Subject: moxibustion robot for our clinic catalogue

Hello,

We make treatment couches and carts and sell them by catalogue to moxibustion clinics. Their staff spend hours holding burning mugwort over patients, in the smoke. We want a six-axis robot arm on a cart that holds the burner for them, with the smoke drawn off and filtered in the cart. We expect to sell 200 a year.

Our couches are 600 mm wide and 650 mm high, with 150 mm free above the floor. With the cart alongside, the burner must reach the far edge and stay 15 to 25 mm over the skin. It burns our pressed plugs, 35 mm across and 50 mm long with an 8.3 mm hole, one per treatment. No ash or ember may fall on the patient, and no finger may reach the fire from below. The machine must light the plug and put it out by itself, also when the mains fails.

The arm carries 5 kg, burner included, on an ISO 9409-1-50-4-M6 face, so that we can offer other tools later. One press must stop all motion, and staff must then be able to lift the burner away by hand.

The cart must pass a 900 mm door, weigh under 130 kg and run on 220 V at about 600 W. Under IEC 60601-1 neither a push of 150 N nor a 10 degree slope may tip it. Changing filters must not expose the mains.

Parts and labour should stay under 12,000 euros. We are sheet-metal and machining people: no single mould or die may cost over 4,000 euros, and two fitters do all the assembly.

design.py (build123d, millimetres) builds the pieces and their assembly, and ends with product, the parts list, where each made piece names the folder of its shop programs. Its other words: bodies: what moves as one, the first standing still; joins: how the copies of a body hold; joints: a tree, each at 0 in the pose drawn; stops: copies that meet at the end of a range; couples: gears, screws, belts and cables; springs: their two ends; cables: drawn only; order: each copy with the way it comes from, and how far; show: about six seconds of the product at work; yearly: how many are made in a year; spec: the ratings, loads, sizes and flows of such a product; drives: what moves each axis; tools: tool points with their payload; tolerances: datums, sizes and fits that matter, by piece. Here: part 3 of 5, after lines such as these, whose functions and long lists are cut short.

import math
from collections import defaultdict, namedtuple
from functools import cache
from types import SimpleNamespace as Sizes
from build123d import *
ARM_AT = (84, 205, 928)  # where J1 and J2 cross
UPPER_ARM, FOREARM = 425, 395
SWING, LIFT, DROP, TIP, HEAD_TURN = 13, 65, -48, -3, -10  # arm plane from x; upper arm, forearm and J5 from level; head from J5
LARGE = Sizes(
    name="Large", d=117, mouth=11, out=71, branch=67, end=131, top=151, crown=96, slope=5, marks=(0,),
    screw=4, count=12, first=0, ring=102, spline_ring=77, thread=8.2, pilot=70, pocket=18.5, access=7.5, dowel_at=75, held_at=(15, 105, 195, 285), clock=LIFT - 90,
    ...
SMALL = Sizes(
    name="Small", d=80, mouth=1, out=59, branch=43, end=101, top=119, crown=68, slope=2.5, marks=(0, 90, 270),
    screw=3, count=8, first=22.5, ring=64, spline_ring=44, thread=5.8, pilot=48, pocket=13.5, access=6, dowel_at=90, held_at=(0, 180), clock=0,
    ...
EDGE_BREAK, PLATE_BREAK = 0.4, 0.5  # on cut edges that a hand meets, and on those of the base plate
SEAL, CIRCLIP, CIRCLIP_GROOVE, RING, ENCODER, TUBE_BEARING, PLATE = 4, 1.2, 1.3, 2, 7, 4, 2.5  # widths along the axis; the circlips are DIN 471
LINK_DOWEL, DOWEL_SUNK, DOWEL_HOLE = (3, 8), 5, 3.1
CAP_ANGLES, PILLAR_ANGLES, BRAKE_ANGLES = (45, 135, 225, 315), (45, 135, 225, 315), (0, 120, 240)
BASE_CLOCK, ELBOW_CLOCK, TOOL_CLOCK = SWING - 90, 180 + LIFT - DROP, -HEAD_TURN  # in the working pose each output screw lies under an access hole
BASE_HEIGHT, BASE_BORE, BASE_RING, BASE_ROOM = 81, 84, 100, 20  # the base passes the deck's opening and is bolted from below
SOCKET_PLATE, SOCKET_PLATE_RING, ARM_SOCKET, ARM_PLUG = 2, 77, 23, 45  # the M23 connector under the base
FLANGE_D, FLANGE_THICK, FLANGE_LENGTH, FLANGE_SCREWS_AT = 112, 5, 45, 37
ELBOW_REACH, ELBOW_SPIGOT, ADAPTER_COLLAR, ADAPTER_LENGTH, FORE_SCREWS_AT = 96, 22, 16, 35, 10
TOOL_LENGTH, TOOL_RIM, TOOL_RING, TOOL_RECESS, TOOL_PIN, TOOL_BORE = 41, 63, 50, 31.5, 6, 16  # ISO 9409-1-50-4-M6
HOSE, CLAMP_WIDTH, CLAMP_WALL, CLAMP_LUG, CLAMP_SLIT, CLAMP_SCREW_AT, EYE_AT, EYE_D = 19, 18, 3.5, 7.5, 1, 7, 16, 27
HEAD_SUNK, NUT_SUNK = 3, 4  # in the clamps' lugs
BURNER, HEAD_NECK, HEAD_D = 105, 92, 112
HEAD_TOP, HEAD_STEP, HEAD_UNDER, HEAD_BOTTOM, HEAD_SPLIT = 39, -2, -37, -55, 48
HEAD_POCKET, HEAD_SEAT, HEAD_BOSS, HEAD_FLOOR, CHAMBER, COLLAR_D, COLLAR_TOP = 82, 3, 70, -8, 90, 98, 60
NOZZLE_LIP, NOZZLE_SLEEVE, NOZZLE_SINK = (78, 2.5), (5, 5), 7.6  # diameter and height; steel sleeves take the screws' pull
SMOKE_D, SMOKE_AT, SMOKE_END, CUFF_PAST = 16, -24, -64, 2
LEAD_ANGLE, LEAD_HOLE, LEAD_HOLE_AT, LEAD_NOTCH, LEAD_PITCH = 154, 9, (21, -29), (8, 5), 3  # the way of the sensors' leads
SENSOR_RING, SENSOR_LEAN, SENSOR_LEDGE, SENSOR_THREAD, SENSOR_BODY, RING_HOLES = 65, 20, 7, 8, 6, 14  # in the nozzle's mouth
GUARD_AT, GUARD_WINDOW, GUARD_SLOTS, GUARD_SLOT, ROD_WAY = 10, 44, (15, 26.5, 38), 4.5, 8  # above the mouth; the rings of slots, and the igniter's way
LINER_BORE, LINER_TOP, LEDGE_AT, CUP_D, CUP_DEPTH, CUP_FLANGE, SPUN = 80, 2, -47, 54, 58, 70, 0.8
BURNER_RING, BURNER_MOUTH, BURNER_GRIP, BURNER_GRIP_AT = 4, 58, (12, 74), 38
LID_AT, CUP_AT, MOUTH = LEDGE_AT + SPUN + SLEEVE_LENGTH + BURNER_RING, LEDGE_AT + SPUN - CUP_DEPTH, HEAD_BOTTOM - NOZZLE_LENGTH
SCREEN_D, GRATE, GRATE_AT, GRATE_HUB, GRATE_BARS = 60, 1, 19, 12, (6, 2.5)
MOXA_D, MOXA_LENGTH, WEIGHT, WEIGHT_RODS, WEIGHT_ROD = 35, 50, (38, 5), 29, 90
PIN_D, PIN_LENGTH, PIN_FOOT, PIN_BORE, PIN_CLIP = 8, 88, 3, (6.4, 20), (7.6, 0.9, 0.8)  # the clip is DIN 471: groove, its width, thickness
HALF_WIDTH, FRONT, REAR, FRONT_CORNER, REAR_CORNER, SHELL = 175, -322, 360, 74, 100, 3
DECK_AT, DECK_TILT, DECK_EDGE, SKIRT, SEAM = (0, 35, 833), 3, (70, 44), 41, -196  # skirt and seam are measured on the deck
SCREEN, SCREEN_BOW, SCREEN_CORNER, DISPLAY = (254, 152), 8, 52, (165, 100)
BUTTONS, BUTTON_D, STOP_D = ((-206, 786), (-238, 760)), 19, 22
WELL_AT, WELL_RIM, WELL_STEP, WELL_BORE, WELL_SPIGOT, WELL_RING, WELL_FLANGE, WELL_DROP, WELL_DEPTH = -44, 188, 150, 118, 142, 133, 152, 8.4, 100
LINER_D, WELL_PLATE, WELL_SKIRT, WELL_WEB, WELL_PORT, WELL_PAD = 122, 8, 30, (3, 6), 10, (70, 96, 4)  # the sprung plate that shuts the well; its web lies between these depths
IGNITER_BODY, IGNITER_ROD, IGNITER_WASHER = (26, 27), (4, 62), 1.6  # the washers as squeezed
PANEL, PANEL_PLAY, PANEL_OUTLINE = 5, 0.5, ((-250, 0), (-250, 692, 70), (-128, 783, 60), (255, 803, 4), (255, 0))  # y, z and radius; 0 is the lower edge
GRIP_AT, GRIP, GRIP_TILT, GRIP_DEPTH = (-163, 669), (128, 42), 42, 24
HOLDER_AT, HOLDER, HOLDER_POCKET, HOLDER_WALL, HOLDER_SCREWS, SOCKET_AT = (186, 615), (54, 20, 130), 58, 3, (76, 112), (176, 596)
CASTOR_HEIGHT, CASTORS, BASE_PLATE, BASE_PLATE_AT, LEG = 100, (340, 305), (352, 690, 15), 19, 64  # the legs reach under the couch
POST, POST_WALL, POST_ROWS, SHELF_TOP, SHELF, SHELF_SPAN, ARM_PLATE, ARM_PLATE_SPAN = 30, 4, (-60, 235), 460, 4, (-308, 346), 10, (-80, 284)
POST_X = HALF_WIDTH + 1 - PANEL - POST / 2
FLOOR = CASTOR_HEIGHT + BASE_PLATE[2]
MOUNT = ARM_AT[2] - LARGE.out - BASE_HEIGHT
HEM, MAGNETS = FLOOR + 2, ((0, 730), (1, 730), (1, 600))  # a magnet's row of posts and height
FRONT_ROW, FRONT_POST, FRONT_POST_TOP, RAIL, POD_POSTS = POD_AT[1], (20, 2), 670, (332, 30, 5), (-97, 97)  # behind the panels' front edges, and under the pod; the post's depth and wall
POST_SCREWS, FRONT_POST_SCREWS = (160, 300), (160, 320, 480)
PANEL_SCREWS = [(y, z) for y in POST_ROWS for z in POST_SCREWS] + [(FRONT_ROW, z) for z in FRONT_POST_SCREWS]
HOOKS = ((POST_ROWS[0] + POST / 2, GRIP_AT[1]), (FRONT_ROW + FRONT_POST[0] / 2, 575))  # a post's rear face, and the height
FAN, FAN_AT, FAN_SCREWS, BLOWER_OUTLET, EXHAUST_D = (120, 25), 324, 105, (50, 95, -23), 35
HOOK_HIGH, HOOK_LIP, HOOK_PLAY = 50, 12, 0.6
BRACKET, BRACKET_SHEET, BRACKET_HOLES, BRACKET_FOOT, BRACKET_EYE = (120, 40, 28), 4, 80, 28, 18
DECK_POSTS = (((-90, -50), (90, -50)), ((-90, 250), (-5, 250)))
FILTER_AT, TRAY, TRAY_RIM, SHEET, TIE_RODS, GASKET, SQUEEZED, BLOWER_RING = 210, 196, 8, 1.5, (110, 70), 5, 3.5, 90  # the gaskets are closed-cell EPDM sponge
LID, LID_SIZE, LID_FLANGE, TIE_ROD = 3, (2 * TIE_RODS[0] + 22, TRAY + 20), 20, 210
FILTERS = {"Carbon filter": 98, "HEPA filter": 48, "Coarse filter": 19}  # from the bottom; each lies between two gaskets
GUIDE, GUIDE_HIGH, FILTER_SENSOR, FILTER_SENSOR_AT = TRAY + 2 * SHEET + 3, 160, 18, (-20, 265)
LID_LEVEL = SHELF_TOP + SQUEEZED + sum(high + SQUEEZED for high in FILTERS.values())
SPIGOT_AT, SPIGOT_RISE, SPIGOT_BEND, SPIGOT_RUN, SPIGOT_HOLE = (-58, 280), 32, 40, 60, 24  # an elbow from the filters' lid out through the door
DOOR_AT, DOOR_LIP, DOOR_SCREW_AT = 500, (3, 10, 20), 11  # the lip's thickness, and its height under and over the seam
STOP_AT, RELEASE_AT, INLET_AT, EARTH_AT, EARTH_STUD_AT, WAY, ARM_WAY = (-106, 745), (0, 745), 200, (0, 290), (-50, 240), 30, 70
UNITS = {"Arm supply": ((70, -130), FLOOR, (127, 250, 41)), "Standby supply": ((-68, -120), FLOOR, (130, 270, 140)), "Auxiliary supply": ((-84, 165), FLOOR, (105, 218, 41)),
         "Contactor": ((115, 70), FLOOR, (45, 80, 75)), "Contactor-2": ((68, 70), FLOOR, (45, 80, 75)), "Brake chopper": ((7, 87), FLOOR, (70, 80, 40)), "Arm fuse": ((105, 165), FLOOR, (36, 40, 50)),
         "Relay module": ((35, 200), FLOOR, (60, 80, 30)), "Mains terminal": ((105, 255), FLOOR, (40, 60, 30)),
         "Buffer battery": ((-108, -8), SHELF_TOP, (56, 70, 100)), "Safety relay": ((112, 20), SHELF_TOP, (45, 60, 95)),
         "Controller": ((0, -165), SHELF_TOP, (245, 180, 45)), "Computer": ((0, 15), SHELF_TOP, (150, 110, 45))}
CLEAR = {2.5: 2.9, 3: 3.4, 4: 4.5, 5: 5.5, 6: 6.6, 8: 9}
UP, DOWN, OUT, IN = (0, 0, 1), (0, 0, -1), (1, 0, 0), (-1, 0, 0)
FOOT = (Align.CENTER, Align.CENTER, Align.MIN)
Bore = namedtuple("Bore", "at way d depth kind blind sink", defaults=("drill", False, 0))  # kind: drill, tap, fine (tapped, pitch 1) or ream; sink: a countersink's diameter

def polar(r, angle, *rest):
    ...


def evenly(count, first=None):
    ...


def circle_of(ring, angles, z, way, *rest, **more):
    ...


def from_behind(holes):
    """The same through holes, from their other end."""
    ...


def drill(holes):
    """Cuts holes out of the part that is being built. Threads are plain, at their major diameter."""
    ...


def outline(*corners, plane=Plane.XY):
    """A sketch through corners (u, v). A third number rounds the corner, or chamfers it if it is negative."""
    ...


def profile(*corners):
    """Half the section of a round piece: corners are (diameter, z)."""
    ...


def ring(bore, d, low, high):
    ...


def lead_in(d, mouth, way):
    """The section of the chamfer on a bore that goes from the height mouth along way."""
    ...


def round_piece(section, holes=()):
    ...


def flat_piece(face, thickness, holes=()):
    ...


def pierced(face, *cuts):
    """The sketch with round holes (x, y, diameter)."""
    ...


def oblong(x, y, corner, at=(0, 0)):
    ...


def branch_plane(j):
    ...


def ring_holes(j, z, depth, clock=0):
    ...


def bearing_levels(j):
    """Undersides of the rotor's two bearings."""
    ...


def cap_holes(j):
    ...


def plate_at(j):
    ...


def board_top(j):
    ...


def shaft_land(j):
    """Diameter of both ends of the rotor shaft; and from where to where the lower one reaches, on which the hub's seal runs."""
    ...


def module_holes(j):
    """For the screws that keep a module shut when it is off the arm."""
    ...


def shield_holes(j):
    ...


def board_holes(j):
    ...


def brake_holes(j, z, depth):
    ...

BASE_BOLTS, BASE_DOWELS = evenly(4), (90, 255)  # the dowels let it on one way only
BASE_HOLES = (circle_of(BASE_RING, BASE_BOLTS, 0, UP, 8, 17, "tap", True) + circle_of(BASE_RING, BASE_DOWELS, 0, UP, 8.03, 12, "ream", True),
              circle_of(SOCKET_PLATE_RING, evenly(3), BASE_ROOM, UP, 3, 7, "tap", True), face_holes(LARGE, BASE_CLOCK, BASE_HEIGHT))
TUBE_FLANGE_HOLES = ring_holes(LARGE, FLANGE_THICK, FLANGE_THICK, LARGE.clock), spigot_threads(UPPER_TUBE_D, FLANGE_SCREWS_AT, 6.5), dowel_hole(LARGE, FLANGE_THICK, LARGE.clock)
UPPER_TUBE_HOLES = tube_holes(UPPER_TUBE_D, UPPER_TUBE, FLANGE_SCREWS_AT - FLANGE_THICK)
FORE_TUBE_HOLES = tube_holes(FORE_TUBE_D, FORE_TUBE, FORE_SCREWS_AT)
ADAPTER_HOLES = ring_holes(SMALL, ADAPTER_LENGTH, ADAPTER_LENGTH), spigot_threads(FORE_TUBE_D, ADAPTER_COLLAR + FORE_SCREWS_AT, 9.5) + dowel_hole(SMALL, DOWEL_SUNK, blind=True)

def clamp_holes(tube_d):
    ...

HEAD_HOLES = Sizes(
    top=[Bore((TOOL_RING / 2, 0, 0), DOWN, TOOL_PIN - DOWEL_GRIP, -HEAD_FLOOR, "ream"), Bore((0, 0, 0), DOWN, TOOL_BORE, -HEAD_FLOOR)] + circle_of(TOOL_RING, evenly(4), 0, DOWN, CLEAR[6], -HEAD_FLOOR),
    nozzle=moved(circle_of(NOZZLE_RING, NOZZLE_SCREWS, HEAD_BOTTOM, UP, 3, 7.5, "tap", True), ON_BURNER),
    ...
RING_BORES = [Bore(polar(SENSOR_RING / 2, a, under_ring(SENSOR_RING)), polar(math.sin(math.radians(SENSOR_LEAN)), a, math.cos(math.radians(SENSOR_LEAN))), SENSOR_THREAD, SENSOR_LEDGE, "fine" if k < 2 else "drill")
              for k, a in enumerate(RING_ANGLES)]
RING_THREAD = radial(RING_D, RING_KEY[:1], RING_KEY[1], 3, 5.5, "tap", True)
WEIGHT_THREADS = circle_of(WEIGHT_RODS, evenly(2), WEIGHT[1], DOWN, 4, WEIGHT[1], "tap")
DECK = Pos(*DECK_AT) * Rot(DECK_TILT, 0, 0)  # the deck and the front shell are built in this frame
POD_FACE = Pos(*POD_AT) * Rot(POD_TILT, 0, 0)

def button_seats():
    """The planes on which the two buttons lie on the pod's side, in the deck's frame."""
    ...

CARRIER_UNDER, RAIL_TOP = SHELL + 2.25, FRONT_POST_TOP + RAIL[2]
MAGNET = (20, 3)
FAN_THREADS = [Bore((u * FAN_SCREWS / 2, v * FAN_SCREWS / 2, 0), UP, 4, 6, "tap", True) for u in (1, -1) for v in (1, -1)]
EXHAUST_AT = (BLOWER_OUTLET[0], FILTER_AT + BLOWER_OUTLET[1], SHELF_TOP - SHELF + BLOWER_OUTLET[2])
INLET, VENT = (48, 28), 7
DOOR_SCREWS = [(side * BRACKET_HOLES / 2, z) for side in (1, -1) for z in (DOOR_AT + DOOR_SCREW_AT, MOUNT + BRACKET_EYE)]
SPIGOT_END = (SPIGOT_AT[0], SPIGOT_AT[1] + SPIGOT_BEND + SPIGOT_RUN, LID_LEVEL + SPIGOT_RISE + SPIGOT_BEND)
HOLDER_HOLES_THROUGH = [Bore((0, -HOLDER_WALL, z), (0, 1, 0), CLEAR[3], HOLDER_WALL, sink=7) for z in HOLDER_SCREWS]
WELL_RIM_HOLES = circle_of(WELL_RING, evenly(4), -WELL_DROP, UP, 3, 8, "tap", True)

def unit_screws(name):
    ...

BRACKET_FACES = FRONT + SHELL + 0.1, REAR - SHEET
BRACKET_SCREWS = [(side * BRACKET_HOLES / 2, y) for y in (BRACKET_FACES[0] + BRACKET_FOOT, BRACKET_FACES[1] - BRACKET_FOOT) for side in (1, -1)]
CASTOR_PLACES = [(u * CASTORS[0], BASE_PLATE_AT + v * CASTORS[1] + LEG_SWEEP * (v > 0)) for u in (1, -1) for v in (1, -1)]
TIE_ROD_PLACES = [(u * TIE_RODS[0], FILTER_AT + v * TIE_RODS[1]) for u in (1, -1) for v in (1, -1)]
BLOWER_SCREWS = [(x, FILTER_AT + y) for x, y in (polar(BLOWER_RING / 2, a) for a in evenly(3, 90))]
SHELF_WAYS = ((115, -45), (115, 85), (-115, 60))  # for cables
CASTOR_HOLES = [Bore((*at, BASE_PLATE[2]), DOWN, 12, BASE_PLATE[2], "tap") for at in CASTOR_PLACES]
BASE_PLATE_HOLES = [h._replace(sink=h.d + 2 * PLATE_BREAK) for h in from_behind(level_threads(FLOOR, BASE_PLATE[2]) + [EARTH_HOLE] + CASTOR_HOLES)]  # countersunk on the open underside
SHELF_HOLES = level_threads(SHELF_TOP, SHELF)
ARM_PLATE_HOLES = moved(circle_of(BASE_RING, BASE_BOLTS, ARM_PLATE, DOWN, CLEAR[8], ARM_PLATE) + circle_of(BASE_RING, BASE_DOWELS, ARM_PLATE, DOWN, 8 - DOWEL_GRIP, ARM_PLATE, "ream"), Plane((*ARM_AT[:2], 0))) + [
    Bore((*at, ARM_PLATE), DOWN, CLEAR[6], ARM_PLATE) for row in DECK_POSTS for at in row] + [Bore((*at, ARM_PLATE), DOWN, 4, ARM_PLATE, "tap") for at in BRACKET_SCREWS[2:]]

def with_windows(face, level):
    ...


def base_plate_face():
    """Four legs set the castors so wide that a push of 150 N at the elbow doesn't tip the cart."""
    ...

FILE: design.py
def make_base_plate():
    with BuildPart() as piece:
        extrude(base_plate_face(), BASE_PLATE[2])
        chamfer(piece.edges().filter_by(Plane.XY), PLATE_BREAK)
        drill(BASE_PLATE_HOLES)
        for hole in CASTOR_HOLES:
            revolve(Pos(hole.at) * lead_in(hole.d, 0, -1), Axis(hole.at, UP), mode=Mode.SUBTRACT)
    return piece.part


def shelf_face():
    x, (front, rear) = POST_X - POST / 2, SHELF_SPAN
    face = with_windows(outline((-x, front, -45), (x, front, -45), (x, rear, -45), (-x, rear, -45)), SHELF_TOP)
    return pierced(face, (0, FILTER_AT, 44), *[(*at, WAY) for at in SHELF_WAYS], *[(*at, CLEAR[4]) for at in BLOWER_SCREWS], *[(*at, CLEAR[6]) for at in TIE_ROD_PLACES])


def make_shelf():
    return flat_piece(shelf_face(), SHELF, SHELF_HOLES)


def arm_plate_face():
    x, (front, rear) = POST_X + POST / 2 - 0.5, ARM_PLATE_SPAN
    tongue, tip = BRACKET[0] / 2 - 8, BRACKET_SCREWS[-1][1] + 14  # for the door's bracket
    corners = [(x, front, 4), (x, rear, 28), (tongue, rear, 8), (tongue, tip, 4)]
    return pierced(outline(*corners, *[(-u, v, r) for u, v, r in corners[::-1]]), (*ARM_AT[:2], ARM_WAY), (WELL_AT, DECK_AT[1] + 3, WELL_BORE + 14))


def make_arm_plate():
    return flat_piece(arm_plate_face(), ARM_PLATE, ARM_PLATE_HOLES)


POST_LENGTH = MOUNT - ARM_PLATE - FLOOR
POST_HOLES = [Bore((POST / 2, 0, z - FLOOR), IN, 4, POST_WALL, "tap") for z in POST_SCREWS] + [Bore((-POST / 2, 0, POST_LENGTH - 60), OUT, 6, POST_WALL)]  # the last vents it for welding
FRONT_POST_HOLES = [Bore((POST / 2, 0, z - FLOOR), IN, 4, FRONT_POST[1], "tap") for z in FRONT_POST_SCREWS]


def box_post(deep, wall, length, holes):
    with BuildSketch() as tube:
        RectangleRounded(POST, deep, wall + 1)
        RectangleRounded(POST - 2 * wall, deep - 2 * wall, 1, mode=Mode.SUBTRACT)
    return flat_piece(tube.sketch, length, holes)


def make_frame_post():
    return box_post(POST, POST_WALL, POST_LENGTH, POST_HOLES)


def make_front_post():
    return box_post(*FRONT_POST, FRONT_POST_TOP - FLOOR, FRONT_POST_HOLES)


def rail_face():
    return pierced(oblong(*RAIL[:2], 3), *[(x, 0, CLEAR[6]) for x in POD_POSTS])


def make_pod_rail():
    return flat_piece(rail_face(), RAIL[2])


BRACKET_THREADS = [Bore((side * BRACKET_HOLES / 2, 0, BRACKET_EYE), (0, 1, 0), 4, BRACKET_SHEET, "tap") for side in (1, -1)]


def make_shell_bracket():
    """The upright leg's outside lies on y = 0."""
    (long, foot, high), t = BRACKET, BRACKET_SHEET
    with BuildPart() as piece:
        extrude(outline((0, 0, 2 * t), (foot, 0), (foot, t), (t, t, t), (t, high), (0, high), plane=Plane.YZ), long / 2, both=True)
        drill(BRACKET_THREADS + [Bore((side * BRACKET_HOLES / 2, BRACKET_FOOT, t), DOWN, CLEAR[5], t) for side in (1, -1)])
    return piece.part


def make_filter_guide():
    """It is open to the rear, so the cassettes are gripped by their sides and drawn out through the door."""
    half, t = GUIDE / 2, SHEET
    return flat_piece(outline((-half, 0), (t - half, 0), (t - half, half - t, t), (half - t, half - t, t), (half - t, 0), (half, 0), (half, half, 2 * t), (-half, half, 2 * t)), GUIDE_HIGH)


FILTER_LID_THREADS = [Bore((*FILTER_SENSOR_AT, LID), DOWN, SENSOR_THREAD, LID, "fine")]
FILTER_LID_HOLES = [(*SPIGOT_AT, SMOKE_D + 0.2), *[(*at, 7) for at in TIE_ROD_PLACES]]


def make_filter_lid():
    """Its front and rear edges are folded up, so that it lies flat on its gasket; the wing nuts draw it down on four stop nuts."""
    (wide, long), t = LID_SIZE, LID
    side = [(long / 2, 0, 2 * t), (long / 2, LID_FLANGE, 0), (long / 2 - t, LID_FLANGE, 0), (long / 2 - t, t, t)]
    with BuildPart() as piece:
        extrude(outline(*[(FILTER_AT + hand * y, z, r) for hand in (1, -1) for y, z, r in side[::hand]], plane=Plane.YZ), wide / 2, both=True)
        drill(FILTER_LID_THREADS + [Bore((x, y, t), DOWN, d, t) for x, y, d in FILTER_LID_HOLES])
    return piece.part


def gasket_face():
    with BuildSketch() as sketch:
        RectangleRounded(TRAY, TRAY, 4)
        RectangleRounded(TRAY - 2 * TRAY_RIM, TRAY - 2 * TRAY_RIM, 3, mode=Mode.SUBTRACT)
    return sketch.sketch


def make_tray_gasket():
    return flat_piece(gasket_face(), GASKET)


def make_hose_spigot():
    high = SPIGOT_RISE + SPIGOT_BEND
    with BuildPart() as piece:
        with BuildLine(Plane.YZ) as centre:
            FilletPolyline((0, 0), (0, high), (SPIGOT_BEND + SPIGOT_RUN, high), radius=SPIGOT_BEND)
        with BuildSketch() as section:
            Circle(SMOKE_D / 2)
            Circle(SMOKE_D / 2 - 1.5, mode=Mode.SUBTRACT)
        sweep(section.sketch, centre.line)
    return piece.part


# ---------------------------------------------------------------- cart: bought parts
def filter_tray(name):
    high, filling = FILTERS[name], oblong(TRAY - 2 * TRAY_RIM, TRAY - 2 * TRAY_RIM, 3)
    with BuildPart() as piece:
        extrude(oblong(TRAY, TRAY, 3), high)
        extrude(filling, 6, mode=Mode.SUBTRACT)
        extrude(Pos(0, 0, high) * filling, -3, mode=Mode.SUBTRACT)
    return piece.part


def make_blower():
    with BuildPart() as piece:
        revolve(profile((40, 0), (145, 0, 6), (145, -45, 6), (80, -45), (80, -85, 4), (0, -85), (0, -30), (40, -30)), Axis.Z)
        with BuildSketch(Plane(BLOWER_OUTLET, z_dir=(0, 1, 0))):
            Circle(19)
        extrude(amount=-BLOWER_OUTLET[1])
        with BuildSketch(Plane(BLOWER_OUTLET, z_dir=(0, 1, 0))):
            Circle(16)
        extrude(amount=-40, mode=Mode.SUBTRACT)
        drill(BLOWER_THREADS)
    return piece.part


BLOWER_THREADS = circle_of(BLOWER_RING, evenly(3, 90), 0, DOWN, 4, 9, "tap", True)


def make_cooling_fan():
    """Frame, struts and hub, without the blades"""
    size, deep = FAN
    with BuildPart() as piece:
        extrude(pierced(oblong(size, size, 6), (0, 0, size - 4)), deep)
        Cylinder(21, deep - 2, align=FOOT)
        with PolarLocations(0, 2, 45, 180):
            Box(size, 5, 3, align=FOOT)
        drill(FAN_THREADS)
    return piece.part


def unit(name):
    """A bought box, without its terminals and vents"""
    (x, y), _, (wide, long, high) = UNITS[name]
    with BuildPart() as piece:
        extrude(oblong(wide, long, 3), high)
        extrude(oblong(wide, long + 28, 3), 2)
        drill([Bore((u - x, v - y, 2), DOWN, CLEAR[5], 2) for u, v in unit_screws(name)])
    return piece.part


def make_castor():
    """Stem on z = 0, wheel of 75 trailing by 25, brake pedal ahead."""
    axle = 37.5 - CASTOR_HEIGHT
    with BuildPart() as piece:
        revolve(profile((0, 14), (12, 14), (12, 0), (44, 0), (50, -16, 2), (0, -16)), Axis.Z)
        extrude(outline((-22, -16), (22, -16), (38, axle - 10, 6), (14, axle - 10, 6), plane=Plane.YZ), 17, both=True)
        with Locations(Plane((0, 25, axle), z_dir=OUT)):
            Cylinder(37.5, 25)
        with Locations((0, -38, -22)):
            Box(26, 44, 4)
    return piece.part


def make_display():
    return flat_piece(oblong(*DISPLAY, 1), 9)


def make_push_button():
    return round_piece(profile((0, 1.5), (13, 1.5), (13, 0.8), (15, 0.8), (15, 2), (22, 2, -1), (22, 0), (BUTTON_D, 0), (BUTTON_D, -14), (16, -14), (16, -30), (0, -30)))


def nut(d, flats, high):
    with BuildSketch() as hexagon:
        RegularPolygon(flats / 2, 6, major_radius=False)
    return flat_piece(pierced(hexagon.sketch, (0, 0, d)), high)


def make_button_seal():
    return round_piece(ring(BUTTON_D + 0.1, 22, 0, 2))


def make_stop_button():
    return round_piece(profile((0, 30), (40, 30, 8), (40, 18), (22, 18), (22, 10), (29, 10), (29, 0), (STOP_D, 0), (STOP_D, -16), (20, -16), (20, -45), (0, -45)))


def make_release_switch():
    with BuildPart() as piece:
        revolve(profile((0, 10), (29, 10, 1), (29, 0), (STOP_D, 0), (STOP_D, -16), (20, -16), (20, -45), (0, -45)), Axis.Z)
        extrude(oblong(8, 26, 2), 24)
    return piece.part


def make_mains_inlet():
    """IEC 60320 C14, with two barbs behind the sheet."""
    wide, high = INLET[0] - 0.4, INLET[1] - 0.4
    with BuildPart() as piece:
        extrude(oblong(wide + 4, high + 4, 2), 2.5)
        extrude(oblong(wide, high, 1), -45)
        extrude(outline(*[(u * (wide / 2 + out), z) for u, out, z in ((1, 0.7, -SHEET), (-1, 0.7, -SHEET), (-1, 0, -8), (1, 0, -8))], plane=Plane.XZ), 5, both=True)
        extrude(Pos(-8, 0, 2.5) * outline((-12, -8), (12, -8), (12, 8, -4), (-12, 8, -4)), -17, mode=Mode.SUBTRACT)
    return piece.part


def grommet(bore, hole, wall):
    return round_piece(profile((bore, 2.5), (hole + 6, 2.5, 1.5), (hole + 6, 0), (hole, 0), (hole, -wall), (hole + 2, -wall), (hole - 1, -wall - 3), (bore, -wall - 3)))


def make_handset():
    with BuildPart() as piece:
        extrude(outline((-23, 0, 6), (23, 0, 6), (23, 127, 14), (-23, 127, 14), plane=Plane.XZ), 13)
        fillet(piece.edges().group_by(Axis.Y)[0], 4)
        with Locations(Plane.XZ.offset(13)), Locations((0, 92)), GridLocations(20, 18, 2, 3):
            Cylinder(5.5, 2)
    return piece.part


def make_handset_socket():
    """M12 panel socket with its angled plug, which leaves along -y."""
    with BuildPart() as piece:
        revolve(profile((0, 19), (15, 19, 2), (15, 4), (18, 4), (18, 0), (12, 0), (12, -12), (0, -12)), Axis.Z)
        with BuildSketch(Plane((0, 0, 12), z_dir=(0, -1, 0))):
            Circle(5.5)
        extrude(amount=28)
    return piece.part


def make_earth_lug():
    return flat_piece(pierced(outline((-5, -5, 4), (18, -3), (18, 3), (-5, 5, 4)), (0, 0, 5.3)), 1)


# ---------------------------------------------------------------- standard parts
def screw(kind, d, length):
    head, high, key = {"ISO4762": ({2.5: 4.5, 3: 5.5, 4: 7, 5: 8.5, 6: 10, 8: 13}.get(d), d, {2.5: 2, 3: 2.5, 4: 3, 5: 4, 6: 5, 8: 6}.get(d)),
                       "ISO7380": (1.9 * d, 0.55 * d, {2.5: 1.5, 3: 2, 4: 2.5, 5: 3}.get(d)), "ISO10642": (2.24 * d, 0, 2), "ISO4026": (d, 0, {3: 1.5, 5: 2.5}.get(d))}[kind]
    shape = {"ISO4762": [(head, high, -0.1 * d), (head, 0), (d, 0)], "ISO7380": [(0.78 * d, high), (1.7 * d, 0.4 * high), (head, 0.15 * high), (head, 0), (d, 0)],
             "ISO10642": [(head, 0), (d, -0.62 * d)], "ISO4026": [(d, 0)]}[kind]
    with BuildPart() as piece:
        revolve(profile((0, high), *shape, (d, -length, -0.12 * d), (0, -length)), Axis.Z)
        with BuildSketch(Plane.XY.offset(high)):
            RegularPolygon(key / 2, 6, major_radius=False)
        extrude(amount=-0.4 * d, mode=Mode.SUBTRACT)
    return piece.part


def lock_nut(d):
    flats, hexagon, high = {3: (5.5, 2.4, 4), 6: (10, 5.2, 7)}[d]
    with BuildPart() as piece:
        add(nut(d, flats, hexagon))
        revolve(profile((d, hexagon), (flats - 0.3, hexagon), (flats - 0.3, high, -0.4), (d, high)), Axis.Z)
    return piece.part


def washer(bore, d, high):
    return round_piece(ring(bore, d, 0, high))


def make_thumb_screw():
    return round_piece(profile((0, 9.5), (16, 9.5, -0.5), (16, 6, -0.5), (8, 6), (8, 0), (4, 0), (4, -8, -0.5), (0, -8)))


def make_earth_stud():
    return round_piece(ring(0, 5, 0, 10))


def dowel(d, length):
    return round_piece(profile((0, 0), (d, 0, -0.1 * d), (d, length, -0.1 * d), (0, length)))


def make_tie_rod():
    return round_piece(ring(0, 6, -TIE_ROD, 0))


def make_wing_nut():
    with BuildPart() as piece:
        revolve(profile((0, 0), (12, 0), (9.6, 7.8), (0, 7.8)), Axis.Z)
        extrude(outline((-5.5, 2.8), (5.5, 2.8), (15, 13.8), (10.2, 15.6), (3.5, 7.8), (-3.5, 7.8), (-10.2, 15.6), (-15, 13.8), plane=Plane.XZ), 1.2, both=True)
        Cylinder(3, 20, mode=Mode.SUBTRACT)
    return piece.part


def make_magnet():
    return round_piece(ring(0, MAGNET[0], 0, MAGNET[1]))


# ---------------------------------------------------------------- frames of the arm
ARM = Pos(*ARM_AT) * Rot(0, 0, SWING)


def way(frame, direction=UP):
    return (frame * Pos(*direction)).position - frame.position


def in_arm_plane(angle):
    u, w = polar(1, angle)
    return way(ARM, (u, 0, w))

def frame(origin, x, z):
    return Plane(origin, x_dir=x, z_dir=z).location


TOWARD = way(ARM, (0, -1, 0))  # along J2, to the side of its cap
ELBOW_AT = ARM.position + in_arm_plane(LIFT) * UPPER_ARM
WRIST_AT = ELBOW_AT + in_arm_plane(DROP) * FOREARM
WRIST_STEP = SMALL.out + SMALL.branch
HAND_AT = WRIST_AT + (TOWARD + in_arm_plane(TIP)) * WRIST_STEP
MODULES = [LARGE] * 3 + [SMALL] * 3
# Each housing's frame, and the frame of what its output carries
HOUSINGS = [frame(ARM.position - Vector(UP) * LARGE.out, TOWARD, UP),
            frame(ARM.position + TOWARD * LARGE.branch, in_arm_plane(LIFT), TOWARD),
            frame(ELBOW_AT + TOWARD * LARGE.branch, -in_arm_plane(LIFT), TOWARD),
            frame(WRIST_AT + TOWARD * SMALL.out, -in_arm_plane(DROP), -TOWARD),
            frame(HAND_AT - in_arm_plane(TIP) * SMALL.branch, -TOWARD, -in_arm_plane(TIP)),
            frame(HAND_AT + in_arm_plane(TIP - 90) * SMALL.out, -in_arm_plane(TIP), in_arm_plane(TIP + 90))]
BRANCHES = [at * branch_plane(j).location for at, j in zip(HOUSINGS, MODULES)]
OUTPUTS = [Pos(HOUSINGS[0].position), BRANCHES[0], frame(HOUSINGS[2].position, in_arm_plane(DROP), TOWARD), BRANCHES[4], BRANCHES[5], HOUSINGS[5] * Rot(0, 0, 180 + HEAD_TURN)]
HEAD = OUTPUTS[5] * Pos(0, 0, -TOOL_LENGTH)
CLOCKS = [BASE_CLOCK, LARGE.clock, ELBOW_CLOCK, SMALL.clock, SMALL.clock, TOOL_CLOCK]
AXES = ["base", "shoulder", "elbow", "wrist 1", "wrist 2", "wrist 3"]
LINKS = ["cart", "shoulder link", "upper arm", "forearm", "wrist 1 link", "wrist 2 link", "head"]
HOUSED_IN, DRIVES = [LINKS[k] for k in (1, 2, 2, 3, 4, 5)], [LINKS[k] for k in (0, 1, 3, 4, 5, 6)]
FLIP = Rot(180, 0, 0)

# ---------------------------------------------------------------- order of assembly
places, bodies, joins, screws = defaultdict(list), {name: [] for name in LINKS}, [], {}


def copy_of(name, body, at):
    places[name].append(at)
    bodies.setdefault(body, []).append(f"{name}-{len(places[name])}")
    return bodies[body][-1]


def put(steps, name, body, at, travel=60, side=UP, join=None):
    """Adds copies, and the step that brings them in from that side of their own frame. join: (copy, kind)."""
    names = [copy_of(name, body, place) for place in (at if isinstance(at, list) else [at])]
    steps.append({"put": names, "from": list(way(places[name][-1], side)), "travel": travel})
    joins.extend([copy, *join] for copy in names if join)
    return names[0] if len(names) == 1 else names


def put_group(steps, name, group, direction, travel):
    steps += [{"group": name, "steps": group}, {"put": ["@" + name], "from": list(direction), "travel": travel}]


def fasten(steps, name, size, body, at, travel=None):
    """Screws in place; size is (standard, diameter, length)."""
    screws[name] = size
    return put(steps, name, body, at, travel or size[2] + 5)


def heads(base, holes, lift=0):
    """Where the heads of screws bear on these holes."""
    return [base * Plane(Vector(h.at) - Vector(h.way) * lift, z_dir=-Vector(h.way)).location for h in holes]


def put_bearing(steps, name, outer_body, inner_body, at, side=UP):
    outer = put(steps, f"{name} outer ring", outer_body, at, 50, side)
    steps[-1]["put"].append(inner := copy_of(f"{name} inner ring", inner_body, at))
    return outer, inner


def module(k):
    """A joint is built, greased, shut and run in on the bench. Its housing comes first."""
    j, at, out, body, spun, carried = MODULES[k], HOUSINGS[k], OUTPUTS[k] * Rot(0, 0, CLOCKS[k]), HOUSED_IN[k], f"{AXES[k]} rotor", DRIVES[k]
    part, small, steps, rotor_steps, output_steps, plate_steps = f"{j.name} ".__add__, j.small_screw, [], [], [], []
    front, rear = (at * Pos(0, 0, z) for z in bearing_levels(j))
    shell = put(steps, part("housing"), body, at)
    put(steps, part("lip seal"), body, at * Pos(0, 0, j.web + 0.5 + SEAL) * FLIP, join=(shell, "press"))
    put(steps, part("circular spline"), body, at, side=DOWN)
    put(steps, part("outer race"), carried, out, side=DOWN)
    steps[-1]["put"].append(copy_of(part("inner race"), body, at))
    fasten(steps, part("spline screw, thread lock"), ("ISO4762", j.screw, j.spline_screw), body, heads(at, circle_of(j.spline_ring, evenly(j.count), j.floor, DOWN, 0, 0)), 120)
    put(steps, part("stator"), body, at, 120, join=(shell, "glue"))  # bonded into the warmed housing, against its ledge
    # Both bearings are pressed on by their inner rings, and then slide into their seats
    shaft = put(rotor_steps, part("rotor shaft"), spun, at)
    put(rotor_steps, part("rotor"), spun, at, join=(shaft, "glue"))
    for place, side in ((front, DOWN), (rear, UP)):
        joins.append([put_bearing(rotor_steps, part("bearing"), body, spun, place, side)[1], shaft, "press"])
    put_group(steps, f"{AXES[k]} rotor", rotor_steps, way(at), 130)
    put(steps, part("wave spring"), body, rear * Pos(0, 0, j.width), 80)
    put(steps, part("bearing shield"), body, at, 80)
    fasten(steps, part("shield screw, thread lock"), ("ISO4762", small, j.shield_screw), body, heads(at, shield_holes(j)[0]), 70)
    # The gear goes in from the open output end. Flange, flexspline and outer race get a bead of flange sealant
    put(steps, part("wave generator"), spun, at, side=DOWN)
    put(steps, part("circlip"), spun, at, side=DOWN, join=(shaft, "snap"))
    put(steps, part("flexspline"), carried, out, side=DOWN)
    flange = put(output_steps, part("output flange"), carried, out)
    tube = put(output_steps, part("cable tube"), carried, out, join=(flange, "press"))
    put(output_steps, part("hub seal"), carried, out * Pos(0, 0, shaft_land(j)[1] + 1), 120, join=(flange, "press"))
    put(output_steps, part("cable sleeve"), carried, out, 140, join=(tube, "glue"))
    if j.rim == j.d:
        put(output_steps, part("gap seal"), carried, out, 140)
    put_group(steps, f"{AXES[k]} output", output_steps, way(at, DOWN), 140)
    fasten(steps, "Module screw, thread lock", ("ISO10642", 3, 12), carried, heads(out, module_holes(j), -0.24))
    put(steps, part("pillar"), body, [at * Pos(x, y, j.shield) for x, y, _ in board_holes(j)])
    put(steps, part("brake"), body, at)
    steps[-1]["put"].append(copy_of(part("brake disc"), spun, at))
    put(steps, part("motor encoder ring"), spun, at, join=(shaft, "glue"))
    put(steps, part("output encoder ring"), carried, out, join=(tube, "glue"))
    put(steps, part("encoder"), body, at)
    plate = put(plate_steps, part("bearing plate"), body, at)
    joins.append([put_bearing(plate_steps, part("tube bearing"), body, carried, at * Pos(0, 0, plate_at(j) - 1), DOWN)[0], plate, "glue"])
    put_group(steps, f"{AXES[k]} bearing plate", plate_steps, way(at), 60)
    fasten(steps, part("brake screw, thread lock"), ("ISO4762", small, j.brake_screw), body, heads(at, brake_holes(j, plate_at(j) + PLATE, 0)), 60)
    return steps


def fit_dowel(steps, j, clock, body, face, link):
    put(steps, "Link dowel", body, face * Pos(*polar(j.ring / 2, j.dowel_at + clock, -DOWEL_SUNK)), 15, join=(link, "press"))


def ready_face(steps, k, link):
    """The link that joint k drives gets its dowel; a wrist's felt ring lies on it."""
    fit_dowel(steps, MODULES[k], CLOCKS[k], DRIVES[k], OUTPUTS[k], link)
    if MODULES[k].rim < MODULES[k].d:
        put(steps, f"{MODULES[k].name} gap seal", DRIVES[k], OUTPUTS[k], 15)


def close_joint(steps, k):
    """The output screws go in through the housing's access holes; then the leads are plugged, and board and cap go on."""
    j, at, body, part = MODULES[k], HOUSINGS[k], HOUSED_IN[k], f"{MODULES[k].name} ".__add__
    seats = [at * Pos(x, y, board_top(j)) for x, y, _ in board_holes(j)]
    fasten(steps, part("output screw, thread lock"), ("ISO4762", j.screw, j.output_screw), DRIVES[k], heads(OUTPUTS[k], ring_holes(j, j.race, 0, CLOCKS[k])), 150)
    put(steps, part("drive board"), body, at * Pos(0, 0, j.shield + j.pillar))
    put(steps, part("lead holder"), body, seats[0] * Rot(0, 0, PILLAR_ANGLES[0]), 15)
    fasten(steps, part("board screw"), ("ISO4762", j.small_screw, 6), body, seats[1:])
    put(steps, part("cap ring"), body, at)
    put(steps, part("cap"), body, at)
    fasten(steps, part("cap screw"), ("ISO4762", j.small_screw, j.cap_screw), body, heads(at, cap_holes(j)))


def fit_joint(steps, k, link):
    """Gives the joint's housing."""
    ready_face(steps, k, link)
    put_group(steps, f"{AXES[k]} module", built := module(k), way(HOUSINGS[k]), 40)
    close_joint(steps, k)
    return built[0]["put"][0]


def fit_tube_screws(steps, body, tube, holes):
    for at in heads(tube, holes, -0.24):
        fasten(steps, "Tube screw, thread lock", ("ISO10642", 3, 8), body, at)


def fit_tube_flange(steps, branch, housing):
    fit_dowel(steps, LARGE, LARGE.clock, "upper arm", branch, housing)
    flange = put(steps, "Tube flange", "upper arm", branch)
    fasten(steps, "Flange screw, thread lock", ("ISO4762", 4, 12), "upper arm", heads(branch, TUBE_FLANGE_HOLES[0]))
    put(steps, "Flange band", "upper arm", branch, join=(flange, "press"))  # stretched on
    return flange


def fit_clamp(steps, link, body, tube, tube_d, at):
    put(steps, f"{link} hose clamp", body, at, side=OUT, join=(tube, "clamp"))
    put(steps, f"{link} clamp strap", body, at * Rot(0, 0, 180), side=OUT, join=(tube, "clamp"))
    put(steps, "Clamp nut", body, [at * frame((CLAMP_LUG - NUT_SUNK, *h.at[1:]), UP, OUT) for h in clamp_holes(tube_d)], 8)
    for head in heads(at * Rot(0, 0, 180), clamp_holes(tube_d), -HEAD_SUNK):
        fasten(steps, "Clamp screw", ("ISO4762", 3, 12), body, head, 30)


order = []

# The welded frame
on_shelf = Pos(0, 0, SHELF_TOP)
put(order, "Base plate", "cart", Pos(0, 0, CASTOR_HEIGHT))
posts = put(order, "Frame post", "cart", [Pos(side * POST_X, y, FLOOR) * Rot(0, 0, 90 - 90 * side) for side in (1, -1) for y in POST_ROWS], join=("Base plate-1", "weld"))
front_posts = put(order, "Front post", "cart", [Pos(side * POST_X, FRONT_ROW, FLOOR) * Rot(0, 0, 90 - 90 * side) for side in (1, -1)], join=("Base plate-1", "weld"))
put(order, "Shelf", "cart", Pos(0, 0, SHELF_TOP - SHELF), 320)
put(order, "Pod rail", "cart", Pos(0, FRONT_ROW, FRONT_POST_TOP))
joins += [["Shelf-1", post, "weld"] for post in posts + front_posts] + [["Pod rail-1", post, "weld"] for post in front_posts]
put(order, "Filter guide", "cart", on_shelf * Pos(0, FILTER_AT) * Rot(0, 0, 180), 300, join=("Shelf-1", "weld"))
put(order, "Arm plate", "cart", Pos(0, 0, MOUNT - ARM_PLATE))
joins += [["Arm plate-1", post, "weld"] for post in posts]
put(order, "Castor", "cart", [Pos(x, y, CASTOR_HEIGHT) * Rot(0, 0, 180 * (y < 0)) for x, y in CASTOR_PLACES], 20, DOWN)
put(order, "Shelf grommet", "cart", [on_shelf * Pos(*at) for at in SHELF_WAYS], 20, join=("Shelf-1", "snap"))

# Electrics and blower
for name, ((x, y), level, _) in UNITS.items():
    put(order, name.partition("-")[0], "cart", Pos(x, y, level))
    order[-1] = {"put": order[-1]["put"], "path": [[0, 0, 60], [0, -600, 0]]}
    if y > 50:
        order[-1]["path"] = [[0, 0, 90], [0, 400, 0]]
    fasten(order, "Unit screw", ("ISO7380", 4, 6), "cart", [Pos(u, v, level + 2) for u, v in unit_screws(name)], 110)
put(order, "Earth lug", "cart", Pos(*EARTH_AT, FLOOR), 20)
fasten(order, "Earth screw", ("ISO7380", 5, 10), "cart", Pos(*EARTH_AT, FLOOR + 1))
put(order, "Blower", "cart", Pos(0, FILTER_AT, SHELF_TOP - SHELF), 300, (0, 1, 0))
fasten(order, "Blower screw, thread lock", ("ISO7380", 4, 12), "cart", [Pos(x, y, SHELF_TOP) for x, y in BLOWER_SCREWS], 190)
put(order, "Exhaust sleeve", "cart", Pos(*EXHAUST_AT) * Rot(-90, 0, 0), 30, join=("Blower-1", "clamp"))
put(order, "Tray gasket", "cart", Pos(0, FILTER_AT, SHELF_TOP), 20, join=("Shelf-1", "glue"))
for x, y in TIE_ROD_PLACES:
    rod = []
    put(rod, "Tie rod", "cart", Pos(x, y, SHELF_TOP - 13 + TIE_ROD))
    put(rod, "Lid stop nut", "cart", Pos(x, y, LID_LEVEL) * Rot(0, 0, 90) * FLIP, 30, DOWN)
    put(rod, "Tie rod nut", "cart", Pos(x, y, SHELF_TOP) * Rot(0, 0, 90), 25, DOWN)
    put_group(order, f"tie rod {len(places['Tie rod'])}", rod, UP, 20)
    put(order, "Tie rod nut", "cart", Pos(x, y, SHELF_TOP - SHELF) * FLIP, 20)
put(order, "Shell bracket", "cart", Pos(0, BRACKET_FACES[1], MOUNT) * Rot(0, 0, 180))
fasten(order, "Frame screw", ("ISO7380", 4, 8), "cart", [Pos(x, y, MOUNT + BRACKET_SHEET) for x, y in BRACKET_SCREWS[2:]])

# The deck with its well, and the front shell
on_mount = Pos(*ARM_AT[:2], MOUNT)
put(order, "Base dowel", "cart", [on_mount * Pos(*polar(BASE_RING / 2, a, -ARM_PLATE)) for a in BASE_DOWELS], join=("Arm plate-1", "press"))
deck, well = [], DECK * Pos(WELL_AT, 0, 0.1)
well_floor = well * Pos(0, 0, -WELL_DROP - WELL_DEPTH)
put(deck, "Deck", "cart", DECK)
for name, row in zip(("Front deck post", "Rear deck post"), DECK_POSTS):
    put(deck, name, "cart", [Pos(x, y, MOUNT) for x, y in row], side=DOWN, join=("Deck-1", "glue"))
put(deck, "Well rim", "cart", well)
put(deck, "Well gasket", "cart", well * Pos(0, 0, -WELL_DROP), side=DOWN)
lining, plate, well_plate, igniter = [], [], well * Pos(0, 0, -WELL_DROP), well_floor * Pos(0, 0, IGNITER_WASHER)
put(lining, "Well liner", "cart", well_floor)
put(lining, "Igniter washer", "cart", well_floor, 110)
put(lining, "Igniter body", "cart", igniter, 140)
lining[-1]["put"].append(copy_of("Igniter", "cart", igniter * Pos(0, 0, IGNITER_BODY[1])))
joins.append(["Igniter-1", "Igniter body-1", "glue"])  # its maker sets the rod's cold end in ceramic cement
put(lining, "Igniter washer", "cart", well_floor * Pos(0, 0, -SPUN) * FLIP)
put(lining, "Igniter nut", "cart", well_floor * Pos(0, 0, -SPUN - IGNITER_WASHER) * FLIP)
put(lining, "Well spring", "well plate", well_floor, 110)
put(plate, "Well plate", "well plate", well_plate)
put(plate, "Snuffer pad", "well plate", well_plate * Pos(0, 0, -WELL_WEB[0]), 10, join=("Well plate-1", "press"))
put_group(lining, "well plate", plate, way(well), 40)
put_group(deck, "well", lining, way(well, DOWN), 60)
fasten(deck, "Well screw", ("ISO7380", 3, 8), "cart", heads(well, WELL_RIM_HOLES, SPUN))
put_group(order, "deck", deck, UP, 160)
for x, y in sum(DECK_POSTS, ()):
    fasten(order, "Deck screw", ("ISO4762", 5, 20), "cart", Pos(x, y, MOUNT - ARM_PLATE) * FLIP)
front = []
put(front, "Front shell", "cart", DECK)
put(front, "Shell bracket", "cart", [Pos(0, BRACKET_FACES[0], z) for z in (FLOOR, SHELF_TOP)], side=(0, 1, 0), join=("Front shell-1", "glue"))
put(front, "Display carrier", "cart", POD_FACE * Pos(0, 0, -CARRIER_UNDER), 20, DOWN, ("Front shell-1", "glue"))
put(front, "Black panel", "cart", POD_FACE * Pos(0, 0, -SHELL - 0.1), join=("Display carrier-1", "glue"))  # by double-sided tape, which peels to change the display
put(front, "Display", "cart", POD_FACE * Pos(0, 0, -SHELL - 9.1), 30, DOWN, ("Black panel-1", "glue"))
seats = [DECK * seat.location for seat in button_seats()]
for at, hollow in zip(seats, (0.5, 0)):  # the upper button sits where the pod is hollow
    put(front, "Button seal", "cart", at * Pos(0, 0, hollow - 0.2))
    put(front, "Push button", "cart", at * Pos(0, 0, hollow + 1.5))
    put(front, "Button seal", "cart", at * Pos(0, 0, -SHELL - 1.8), 30, DOWN)
    put(front, "Button nut", "cart", at * Pos(0, 0, -SHELL - 4.5), 30, DOWN)
put(front, "Pod post", "cart", [Pos(x, FRONT_ROW, RAIL_TOP) for x in POD_POSTS], 30, DOWN, ("Display carrier-1", "glue"))
put_group(order, "front", front, (0, -1, 0), 250)
fasten(order, "Pod screw", ("ISO4762", 5, 16), "cart", [Pos(x, FRONT_ROW, FRONT_POST_TOP) * FLIP for x in POD_POSTS])
order.append({"put": [copy_of("Seam seal", "cart", DECK)], "path": [[0, 0, -100], [400, 0, 0]]})
joins += [["Seam seal-1", shell, "glue"] for shell in ("Deck-1", "Front shell-1")]
put(order, "Shell bracket", "cart", [Pos(0, BRACKET_FACES[1], z) * Rot(0, 0, 180) for z in (FLOOR, SHELF_TOP)], side=(0, -1, 0))
for at in [Pos(x, y, z + BRACKET_SHEET) for x, y in BRACKET_SCREWS for z in (FLOOR, SHELF_TOP)]:
    screw_copy = fasten(order, "Frame screw", ("ISO7380", 4, 8), "cart", at)
    order[-1] = {"put": [screw_copy], "path": [[0, 0, 150], [0, 150 * (at.position.Y < 0), 5], [math.copysign(300, at.position.X), 0, 0]]}

# The arm is built aside: J1, J2 and the upper arm from the base out
arm, connector, socket_plate = [], [], on_mount * Pos(0, 0, BASE_ROOM - SOCKET_PLATE)
put(arm, "Base", "cart", on_mount)
put(connector, "Socket plate", "cart", socket_plate)
put(connector, "Arm socket", "cart", socket_plate, 20, DOWN)
put(connector, "Panel nut", "cart", socket_plate * Pos(0, 0, SOCKET_PLATE), 20)
put_group(arm, "connector", connector, DOWN, 40)
fasten(arm, "Socket plate screw", ("ISO7380", 3, 8), "cart", heads(on_mount, BASE_HOLES[1], SOCKET_PLATE), 30)
shoulder_housing = fit_joint(arm, 1, fit_joint(arm, 0, "Base-1"))
lower_flange = fit_tube_flange(arm, BRANCHES[1], shoulder_housing)
upper_tube = BRANCHES[1] * Pos(0, 0, FLANGE_THICK)
put(arm, "Upper arm tube", "upper arm", upper_tube, join=(lower_flange, "glue"))
elbow_end = module(2)
joins.append([fit_tube_flange(elbow_end, BRANCHES[2], elbow_end[0]["put"][0]), "Upper arm tube-1", "glue"])
put_group(arm, "elbow module", elbow_end, in_arm_plane(LIFT), 60)
fit_tube_screws(arm, "upper arm", upper_tube, UPPER_TUBE_HOLES)

# Wrist and forearm, from the tool flange in
forearm = []
link = put(forearm, "Tool flange", "head", OUTPUTS[5])
for k in (5, 4, 3):
    link = fit_joint(forearm, k, link)
fit_dowel(forearm, SMALL, SMALL.clock, "forearm", BRANCHES[3], link)
put(forearm, "Wrist adapter", "forearm", BRANCHES[3])
fasten(forearm, "Adapter screw, thread lock", ("ISO4762", 3, 40), "forearm", heads(BRANCHES[3], ADAPTER_HOLES[0]))
fore_tube = BRANCHES[3] * Pos(0, 0, ADAPTER_COLLAR)
put(forearm, "Forearm tube", "forearm", fore_tube)  # only screwed at this end, so that the wrist comes off
put(forearm, "Elbow", "forearm", OUTPUTS[2], side=IN, join=("Forearm tube-1", "glue"))
fit_tube_screws(forearm, "forearm", fore_tube, FORE_TUBE_HOLES)
ready_face(forearm, 2, "Elbow-1")
put_group(arm, "forearm", forearm, -TOWARD, 40)
close_joint(arm, 2)

# Shut and tested, the arm is lowered through the deck on two dowels. Its four bolts and its plug lie behind the right panel
put_group(order, "arm", arm, UP, 90)
fasten(order, "Base screw, thread lock", ("ISO4762", 8, 25), "cart", [on_mount * Pos(*polar(BASE_RING / 2, a, -ARM_PLATE)) * FLIP for a in BASE_BOLTS])
put(order, "Arm plug", "cart", on_mount, 30, DOWN)

# Side panels and rear cover
PANEL_IN = POST_X + POST / 2
for name, side in (("Right panel", 1), ("Left panel", -1)):
    panel, inside, inward = [], Pos(side * PANEL_IN, 0, 0) * Plane.YZ.location, Rot(90 + 90 * side, 0, 0)
    sheet = put(panel, name, "cart", inside * Pos(0, 0, (side - 1) / 2 * PANEL))
    put(panel, "Grip cup", "cart", inside * Pos(*GRIP_AT) * Rot(0, 0, GRIP_TILT) * inward, join=(sheet, "glue"))
    magnets = put(panel, "Magnet", "cart", [inside * Pos(POST_ROWS[row], z, side * MAGNET[1]) * inward for row, z in MAGNETS], join=(sheet, "glue"))
    joins += [[magnet, posts[1 - side + row], "magnet"] for magnet, (row, _) in zip(magnets, MAGNETS)]
    put(panel, "Panel hook", "cart", [frame((side * PANEL_IN, y + HOOK_PLAY, z), (0, 1, 0), (0, 0, side)) for y, z in HOOKS], side=(0, 1, 0), join=(sheet, "glue"))
    if side > 0:
        holder = Pos(PANEL_IN + PANEL, *HOLDER_AT) * Rot(0, 0, 90)
        socket = inside * Pos(*SOCKET_AT, PANEL)
        put(panel, "Handset holder", "cart", holder, side=(0, -1, 0))
        fasten(panel, "Holder screw", ("ISO10642", 3, 12), "cart", heads(holder, HOLDER_HOLES_THROUGH, -0.14))
        put(panel, "Holder nut", "cart", [at * FLIP for at in heads(holder, HOLDER_HOLES_THROUGH, -HOLDER_WALL - PANEL)], 15)
        put(panel, "Handset socket", "cart", socket)
        put(panel, "Socket nut", "cart", socket * Pos(0, 0, -PANEL) * FLIP, 15)
    else:  # beside the screen, away from the arm and the couch
        stop_button, release_switch = (inside * Pos(*at, -PANEL) * FLIP for at in (STOP_AT, RELEASE_AT))
        put(panel, "Stop button", "cart", stop_button)
        put(panel, "Stop button nut", "cart", stop_button * Pos(0, 0, -PANEL - 3), side=DOWN)
        put(panel, "Release switch", "cart", release_switch)
        put(panel, "Panel nut", "cart", release_switch * Pos(0, 0, -PANEL - 3), side=DOWN)
    order += [{"group": name.lower(), "steps": panel}, {"put": ["@" + name.lower()], "path": [[0, HOOK_LIP + 2, 0], [80 * side, 0, 0]]}]
    fasten(order, "Panel screw", ("ISO7380", 4, 10), "cart", [inside * Pos(*at, side * PANEL) * inward * FLIP for at in PANEL_SCREWS])
rear, on_rear = [], lambda x, z: Plane((x, REAR, z), x_dir=OUT, z_dir=(0, 1, 0)).location
earth_stud = on_rear(*EARTH_STUD_AT) * FLIP
put(rear, "Rear cover", "cart", Pos())
put(rear, "Earth stud", "cart", earth_stud, 15, DOWN, ("Rear cover-1", "press"))
put(rear, "Earth lug", "cart", earth_stud * Pos(0, 0, SHEET), 15)
put(rear, "Earth nut", "cart", earth_stud * Pos(0, 0, SHEET + 1), 15)
put(rear, "Door lip", "cart", Plane((0, REAR - SHEET, DOOR_AT), x_dir=OUT, z_dir=(0, -1, 0)).location, 15, join=("Rear cover-1", "weld"))
put(rear, "Exhaust duct", "cart", on_rear(EXHAUST_AT[0], EXHAUST_AT[2]) * FLIP * Pos(0, 0, SHEET), 15, join=("Rear cover-1", "weld"))
fan_at = on_rear(0, FAN_AT) * FLIP * Pos(0, 0, SHEET)
put(rear, "Cooling fan", "cart", fan_at, 15)
fasten(rear, "Unit screw", ("ISO7380", 4, 6), "cart", heads(fan_at, FAN_THREADS, SHEET))
put(rear, "Mains inlet", "cart", on_rear(0, INLET_AT), join=("Rear cover-1", "snap"))
put_group(order, "rear", rear, (0, 1, 0), 150)
fasten(order, "Unit screw", ("ISO7380", 4, 6), "cart", [on_rear(side * BRACKET_HOLES / 2, z + BRACKET_EYE) for side in (1, -1) for z in (FLOOR, SHELF_TOP)])

# The filters go in, and come out, through the door
level = SHELF_TOP + SQUEEZED
for name, high in FILTERS.items():
    cassette = []
    tray = put(cassette, name, "cart", Pos(0, FILTER_AT, level), join=(f"Tray gasket-{len(places['Tray gasket'])}", "rests"))
    put(cassette, "Tray gasket", "cart", Pos(0, FILTER_AT, level + high), 10, join=(tray, "glue"))
    order += [{"group": name.lower(), "steps": cassette}, {"put": ["@" + name.lower()], "path": [[0, 0, max(DOOR_AT + DOOR_LIP[2] + 3 - level, 3)], [0, 300, 0]]}]
    level += high + SQUEEZED
filter_lid, filter_sensor = [], Pos(*FILTER_SENSOR_AT, LID_LEVEL + LID) * FLIP
put(filter_lid, "Filter lid", "cart", Pos(0, 0, LID_LEVEL))
put(filter_lid, "Hose spigot", "cart", Pos(*SPIGOT_AT, LID_LEVEL), join=("Filter lid-1", "weld"))
put(filter_lid, "Filter sensor", "cart", filter_sensor, 15, DOWN)
order += [{"group": "filter lid", "steps": filter_lid}, {"put": ["@filter lid"], "path": [[0, 0, 30], [0, 300, 0]]}]
put(order, "Wing nut", "cart", [Pos(x, y, LID_LEVEL + LID) * Rot(0, 0, 90) for x, y in TIE_ROD_PLACES], 30)
put(order, "Filter door", "cart", Pos(), 120, (0, 1, 0))
put(order, "Door screw", "cart", [on_rear(x, z) for x, z in DOOR_SCREWS], 15)
put(order, "Hose cuff", "cart", Pos(*SPIGOT_END) * Rot(90, 0, 0), 20, DOWN, ("Hose spigot-1", "clamp"))
handset = holder * Pos(0, -HOLDER_WALL - 0.3, HOLDER_WALL)
put(order, "Handset", "cart", handset, 80, join=("Handset holder-1", "rests"))

# The head
head, burner, SENSORS = [], HEAD * Pos(BURNER, 0, 0), ("Skin thermometer", "Distance sensor")
put(head, "Head body", "head", HEAD)
put(head, "Tool dowel", "head", HEAD * Pos(TOOL_RING / 2, 0, HEAD_FLOOR), join=("Head body-1", "press"))
smoke_tube = HEAD * Plane((SMOKE_END, 0, SMOKE_AT), z_dir=OUT).location
put(head, "Chamber liner", "head", burner, 120)
put(head, "Smoke tube", "head", smoke_tube, 130, DOWN)  # its end keys the liner; both come out for cleaning
fasten(head, "Smoke tube screw, thread lock", ("ISO4026", 5, 6), "head", heads(HEAD, HEAD_HOLES.smoke, 7 - HEAD_HOLES.smoke[0].depth), 30)
nozzle, sensors, guard, mouth = [], [], [], burner * Pos(0, 0, MOUTH)
sensor_seats, guard_floor = [at * FLIP for at in heads(mouth, from_behind(RING_BORES[:2]))], mouth * Pos(0, 0, GUARD_AT + SPUN)
put(nozzle, "Nozzle", "head", burner * Pos(0, 0, HEAD_BOTTOM))
put(sensors, "Sensor ring", "head", mouth)
for name, at in zip(SENSORS, sensor_seats):
    put(sensors, name, "head", at, 15, DOWN)
put_group(nozzle, "sensors", sensors, way(HEAD), 90)
fasten(nozzle, "Ring screw, thread lock", ("ISO4026", 3, 8), "head", heads(mouth, RING_THREAD, 3.5))
put(guard, "Heat shield", "head", guard_floor, join=("Sensor ring-1", "rests"))
put(guard, "Guard grille", "head", guard_floor, 80, join=("Heat shield-1", "weld"))  # by spots
put(guard, "Ember screen", "head", guard_floor * Pos(0, 0, GRATE), 80, join=("Guard grille-1", "weld"))
put_group(nozzle, "guard", guard, way(HEAD), 90)
put_group(head, "nozzle", nozzle, way(HEAD, DOWN), 30)
put(head, "Nozzle sleeve", "head", heads(HEAD, HEAD_HOLES.nozzle), 15)
put(head, "Nozzle washer", "head", heads(HEAD, HEAD_HOLES.nozzle, NOZZLE_SLEEVE[1]), 15)
fasten(head, "Nozzle screw, thread lock", ("ISO7380", 3, 12), "head", heads(HEAD, HEAD_HOLES.nozzle, NOZZLE_SLEEVE[1] + 0.5))
put(head, "Lead seal", "head", HEAD * Pos(HEAD_SPLIT, *LEAD_HOLE_AT) * Rot(0, 90, 0), 8, DOWN, ("Head body-1", "press"))
cup, cup_floor, on_lid = [], burner * Pos(0, 0, CUP_AT), burner * Pos(0, 0, LID_AT)
moxa_pin, feed_weight = cup_floor * Pos(0, 0, GRATE_AT - PIN_FOOT), cup_floor * Pos(0, 0, GRATE_AT + GRATE + MOXA_LENGTH)
put(cup, "Burner cup", "head", cup_floor, join=("Chamber liner-1", "rests"))
put(cup, "Grate", "head", cup_floor * Pos(0, 0, GRATE_AT), 80, join=("Burner cup-1", "weld"))
put(cup, "Moxa pin", "head", moxa_pin, 80, join=("Grate-1", "weld"))
for name in ("Spark screen", "Burner sleeve"):
    put(cup, name, "head", cup_floor * Pos(0, 0, CUP_DEPTH), join=("Burner cup-1", "weld"))
put(cup, "Burner ring", "head", on_lid * Pos(0, 0, -BURNER_RING), join=("Burner sleeve-1", "weld"))  # in a jig that centres it on the pin
put(cup, "Burner grip", "head", on_lid * Pos(BURNER_GRIP_AT, 0, 0), 10)
put(cup, "Ash mesh", "head", cup_floor, 30, DOWN)
put(cup, "Mesh circlip", "head", moxa_pin, 30, DOWN, ("Moxa pin-1", "snap"))
put(cup, "Moxa plug", "head", cup_floor * Pos(0, 0, GRATE_AT + GRATE), 110, join=("Grate-1", "rests"))
put(cup, "Feed weight", "head", feed_weight, join=("Moxa plug-1", "rests"))
put(cup, "Moxa holder", "head", on_lid, join=("Burner ring-1", "rests"))
fasten(cup, "Weight screw", ("ISO4762", 4, WEIGHT_ROD), "head", heads(feed_weight, WEIGHT_THREADS, WEIGHT_ROD - WEIGHT[1]))  # a punch mark locks each tip
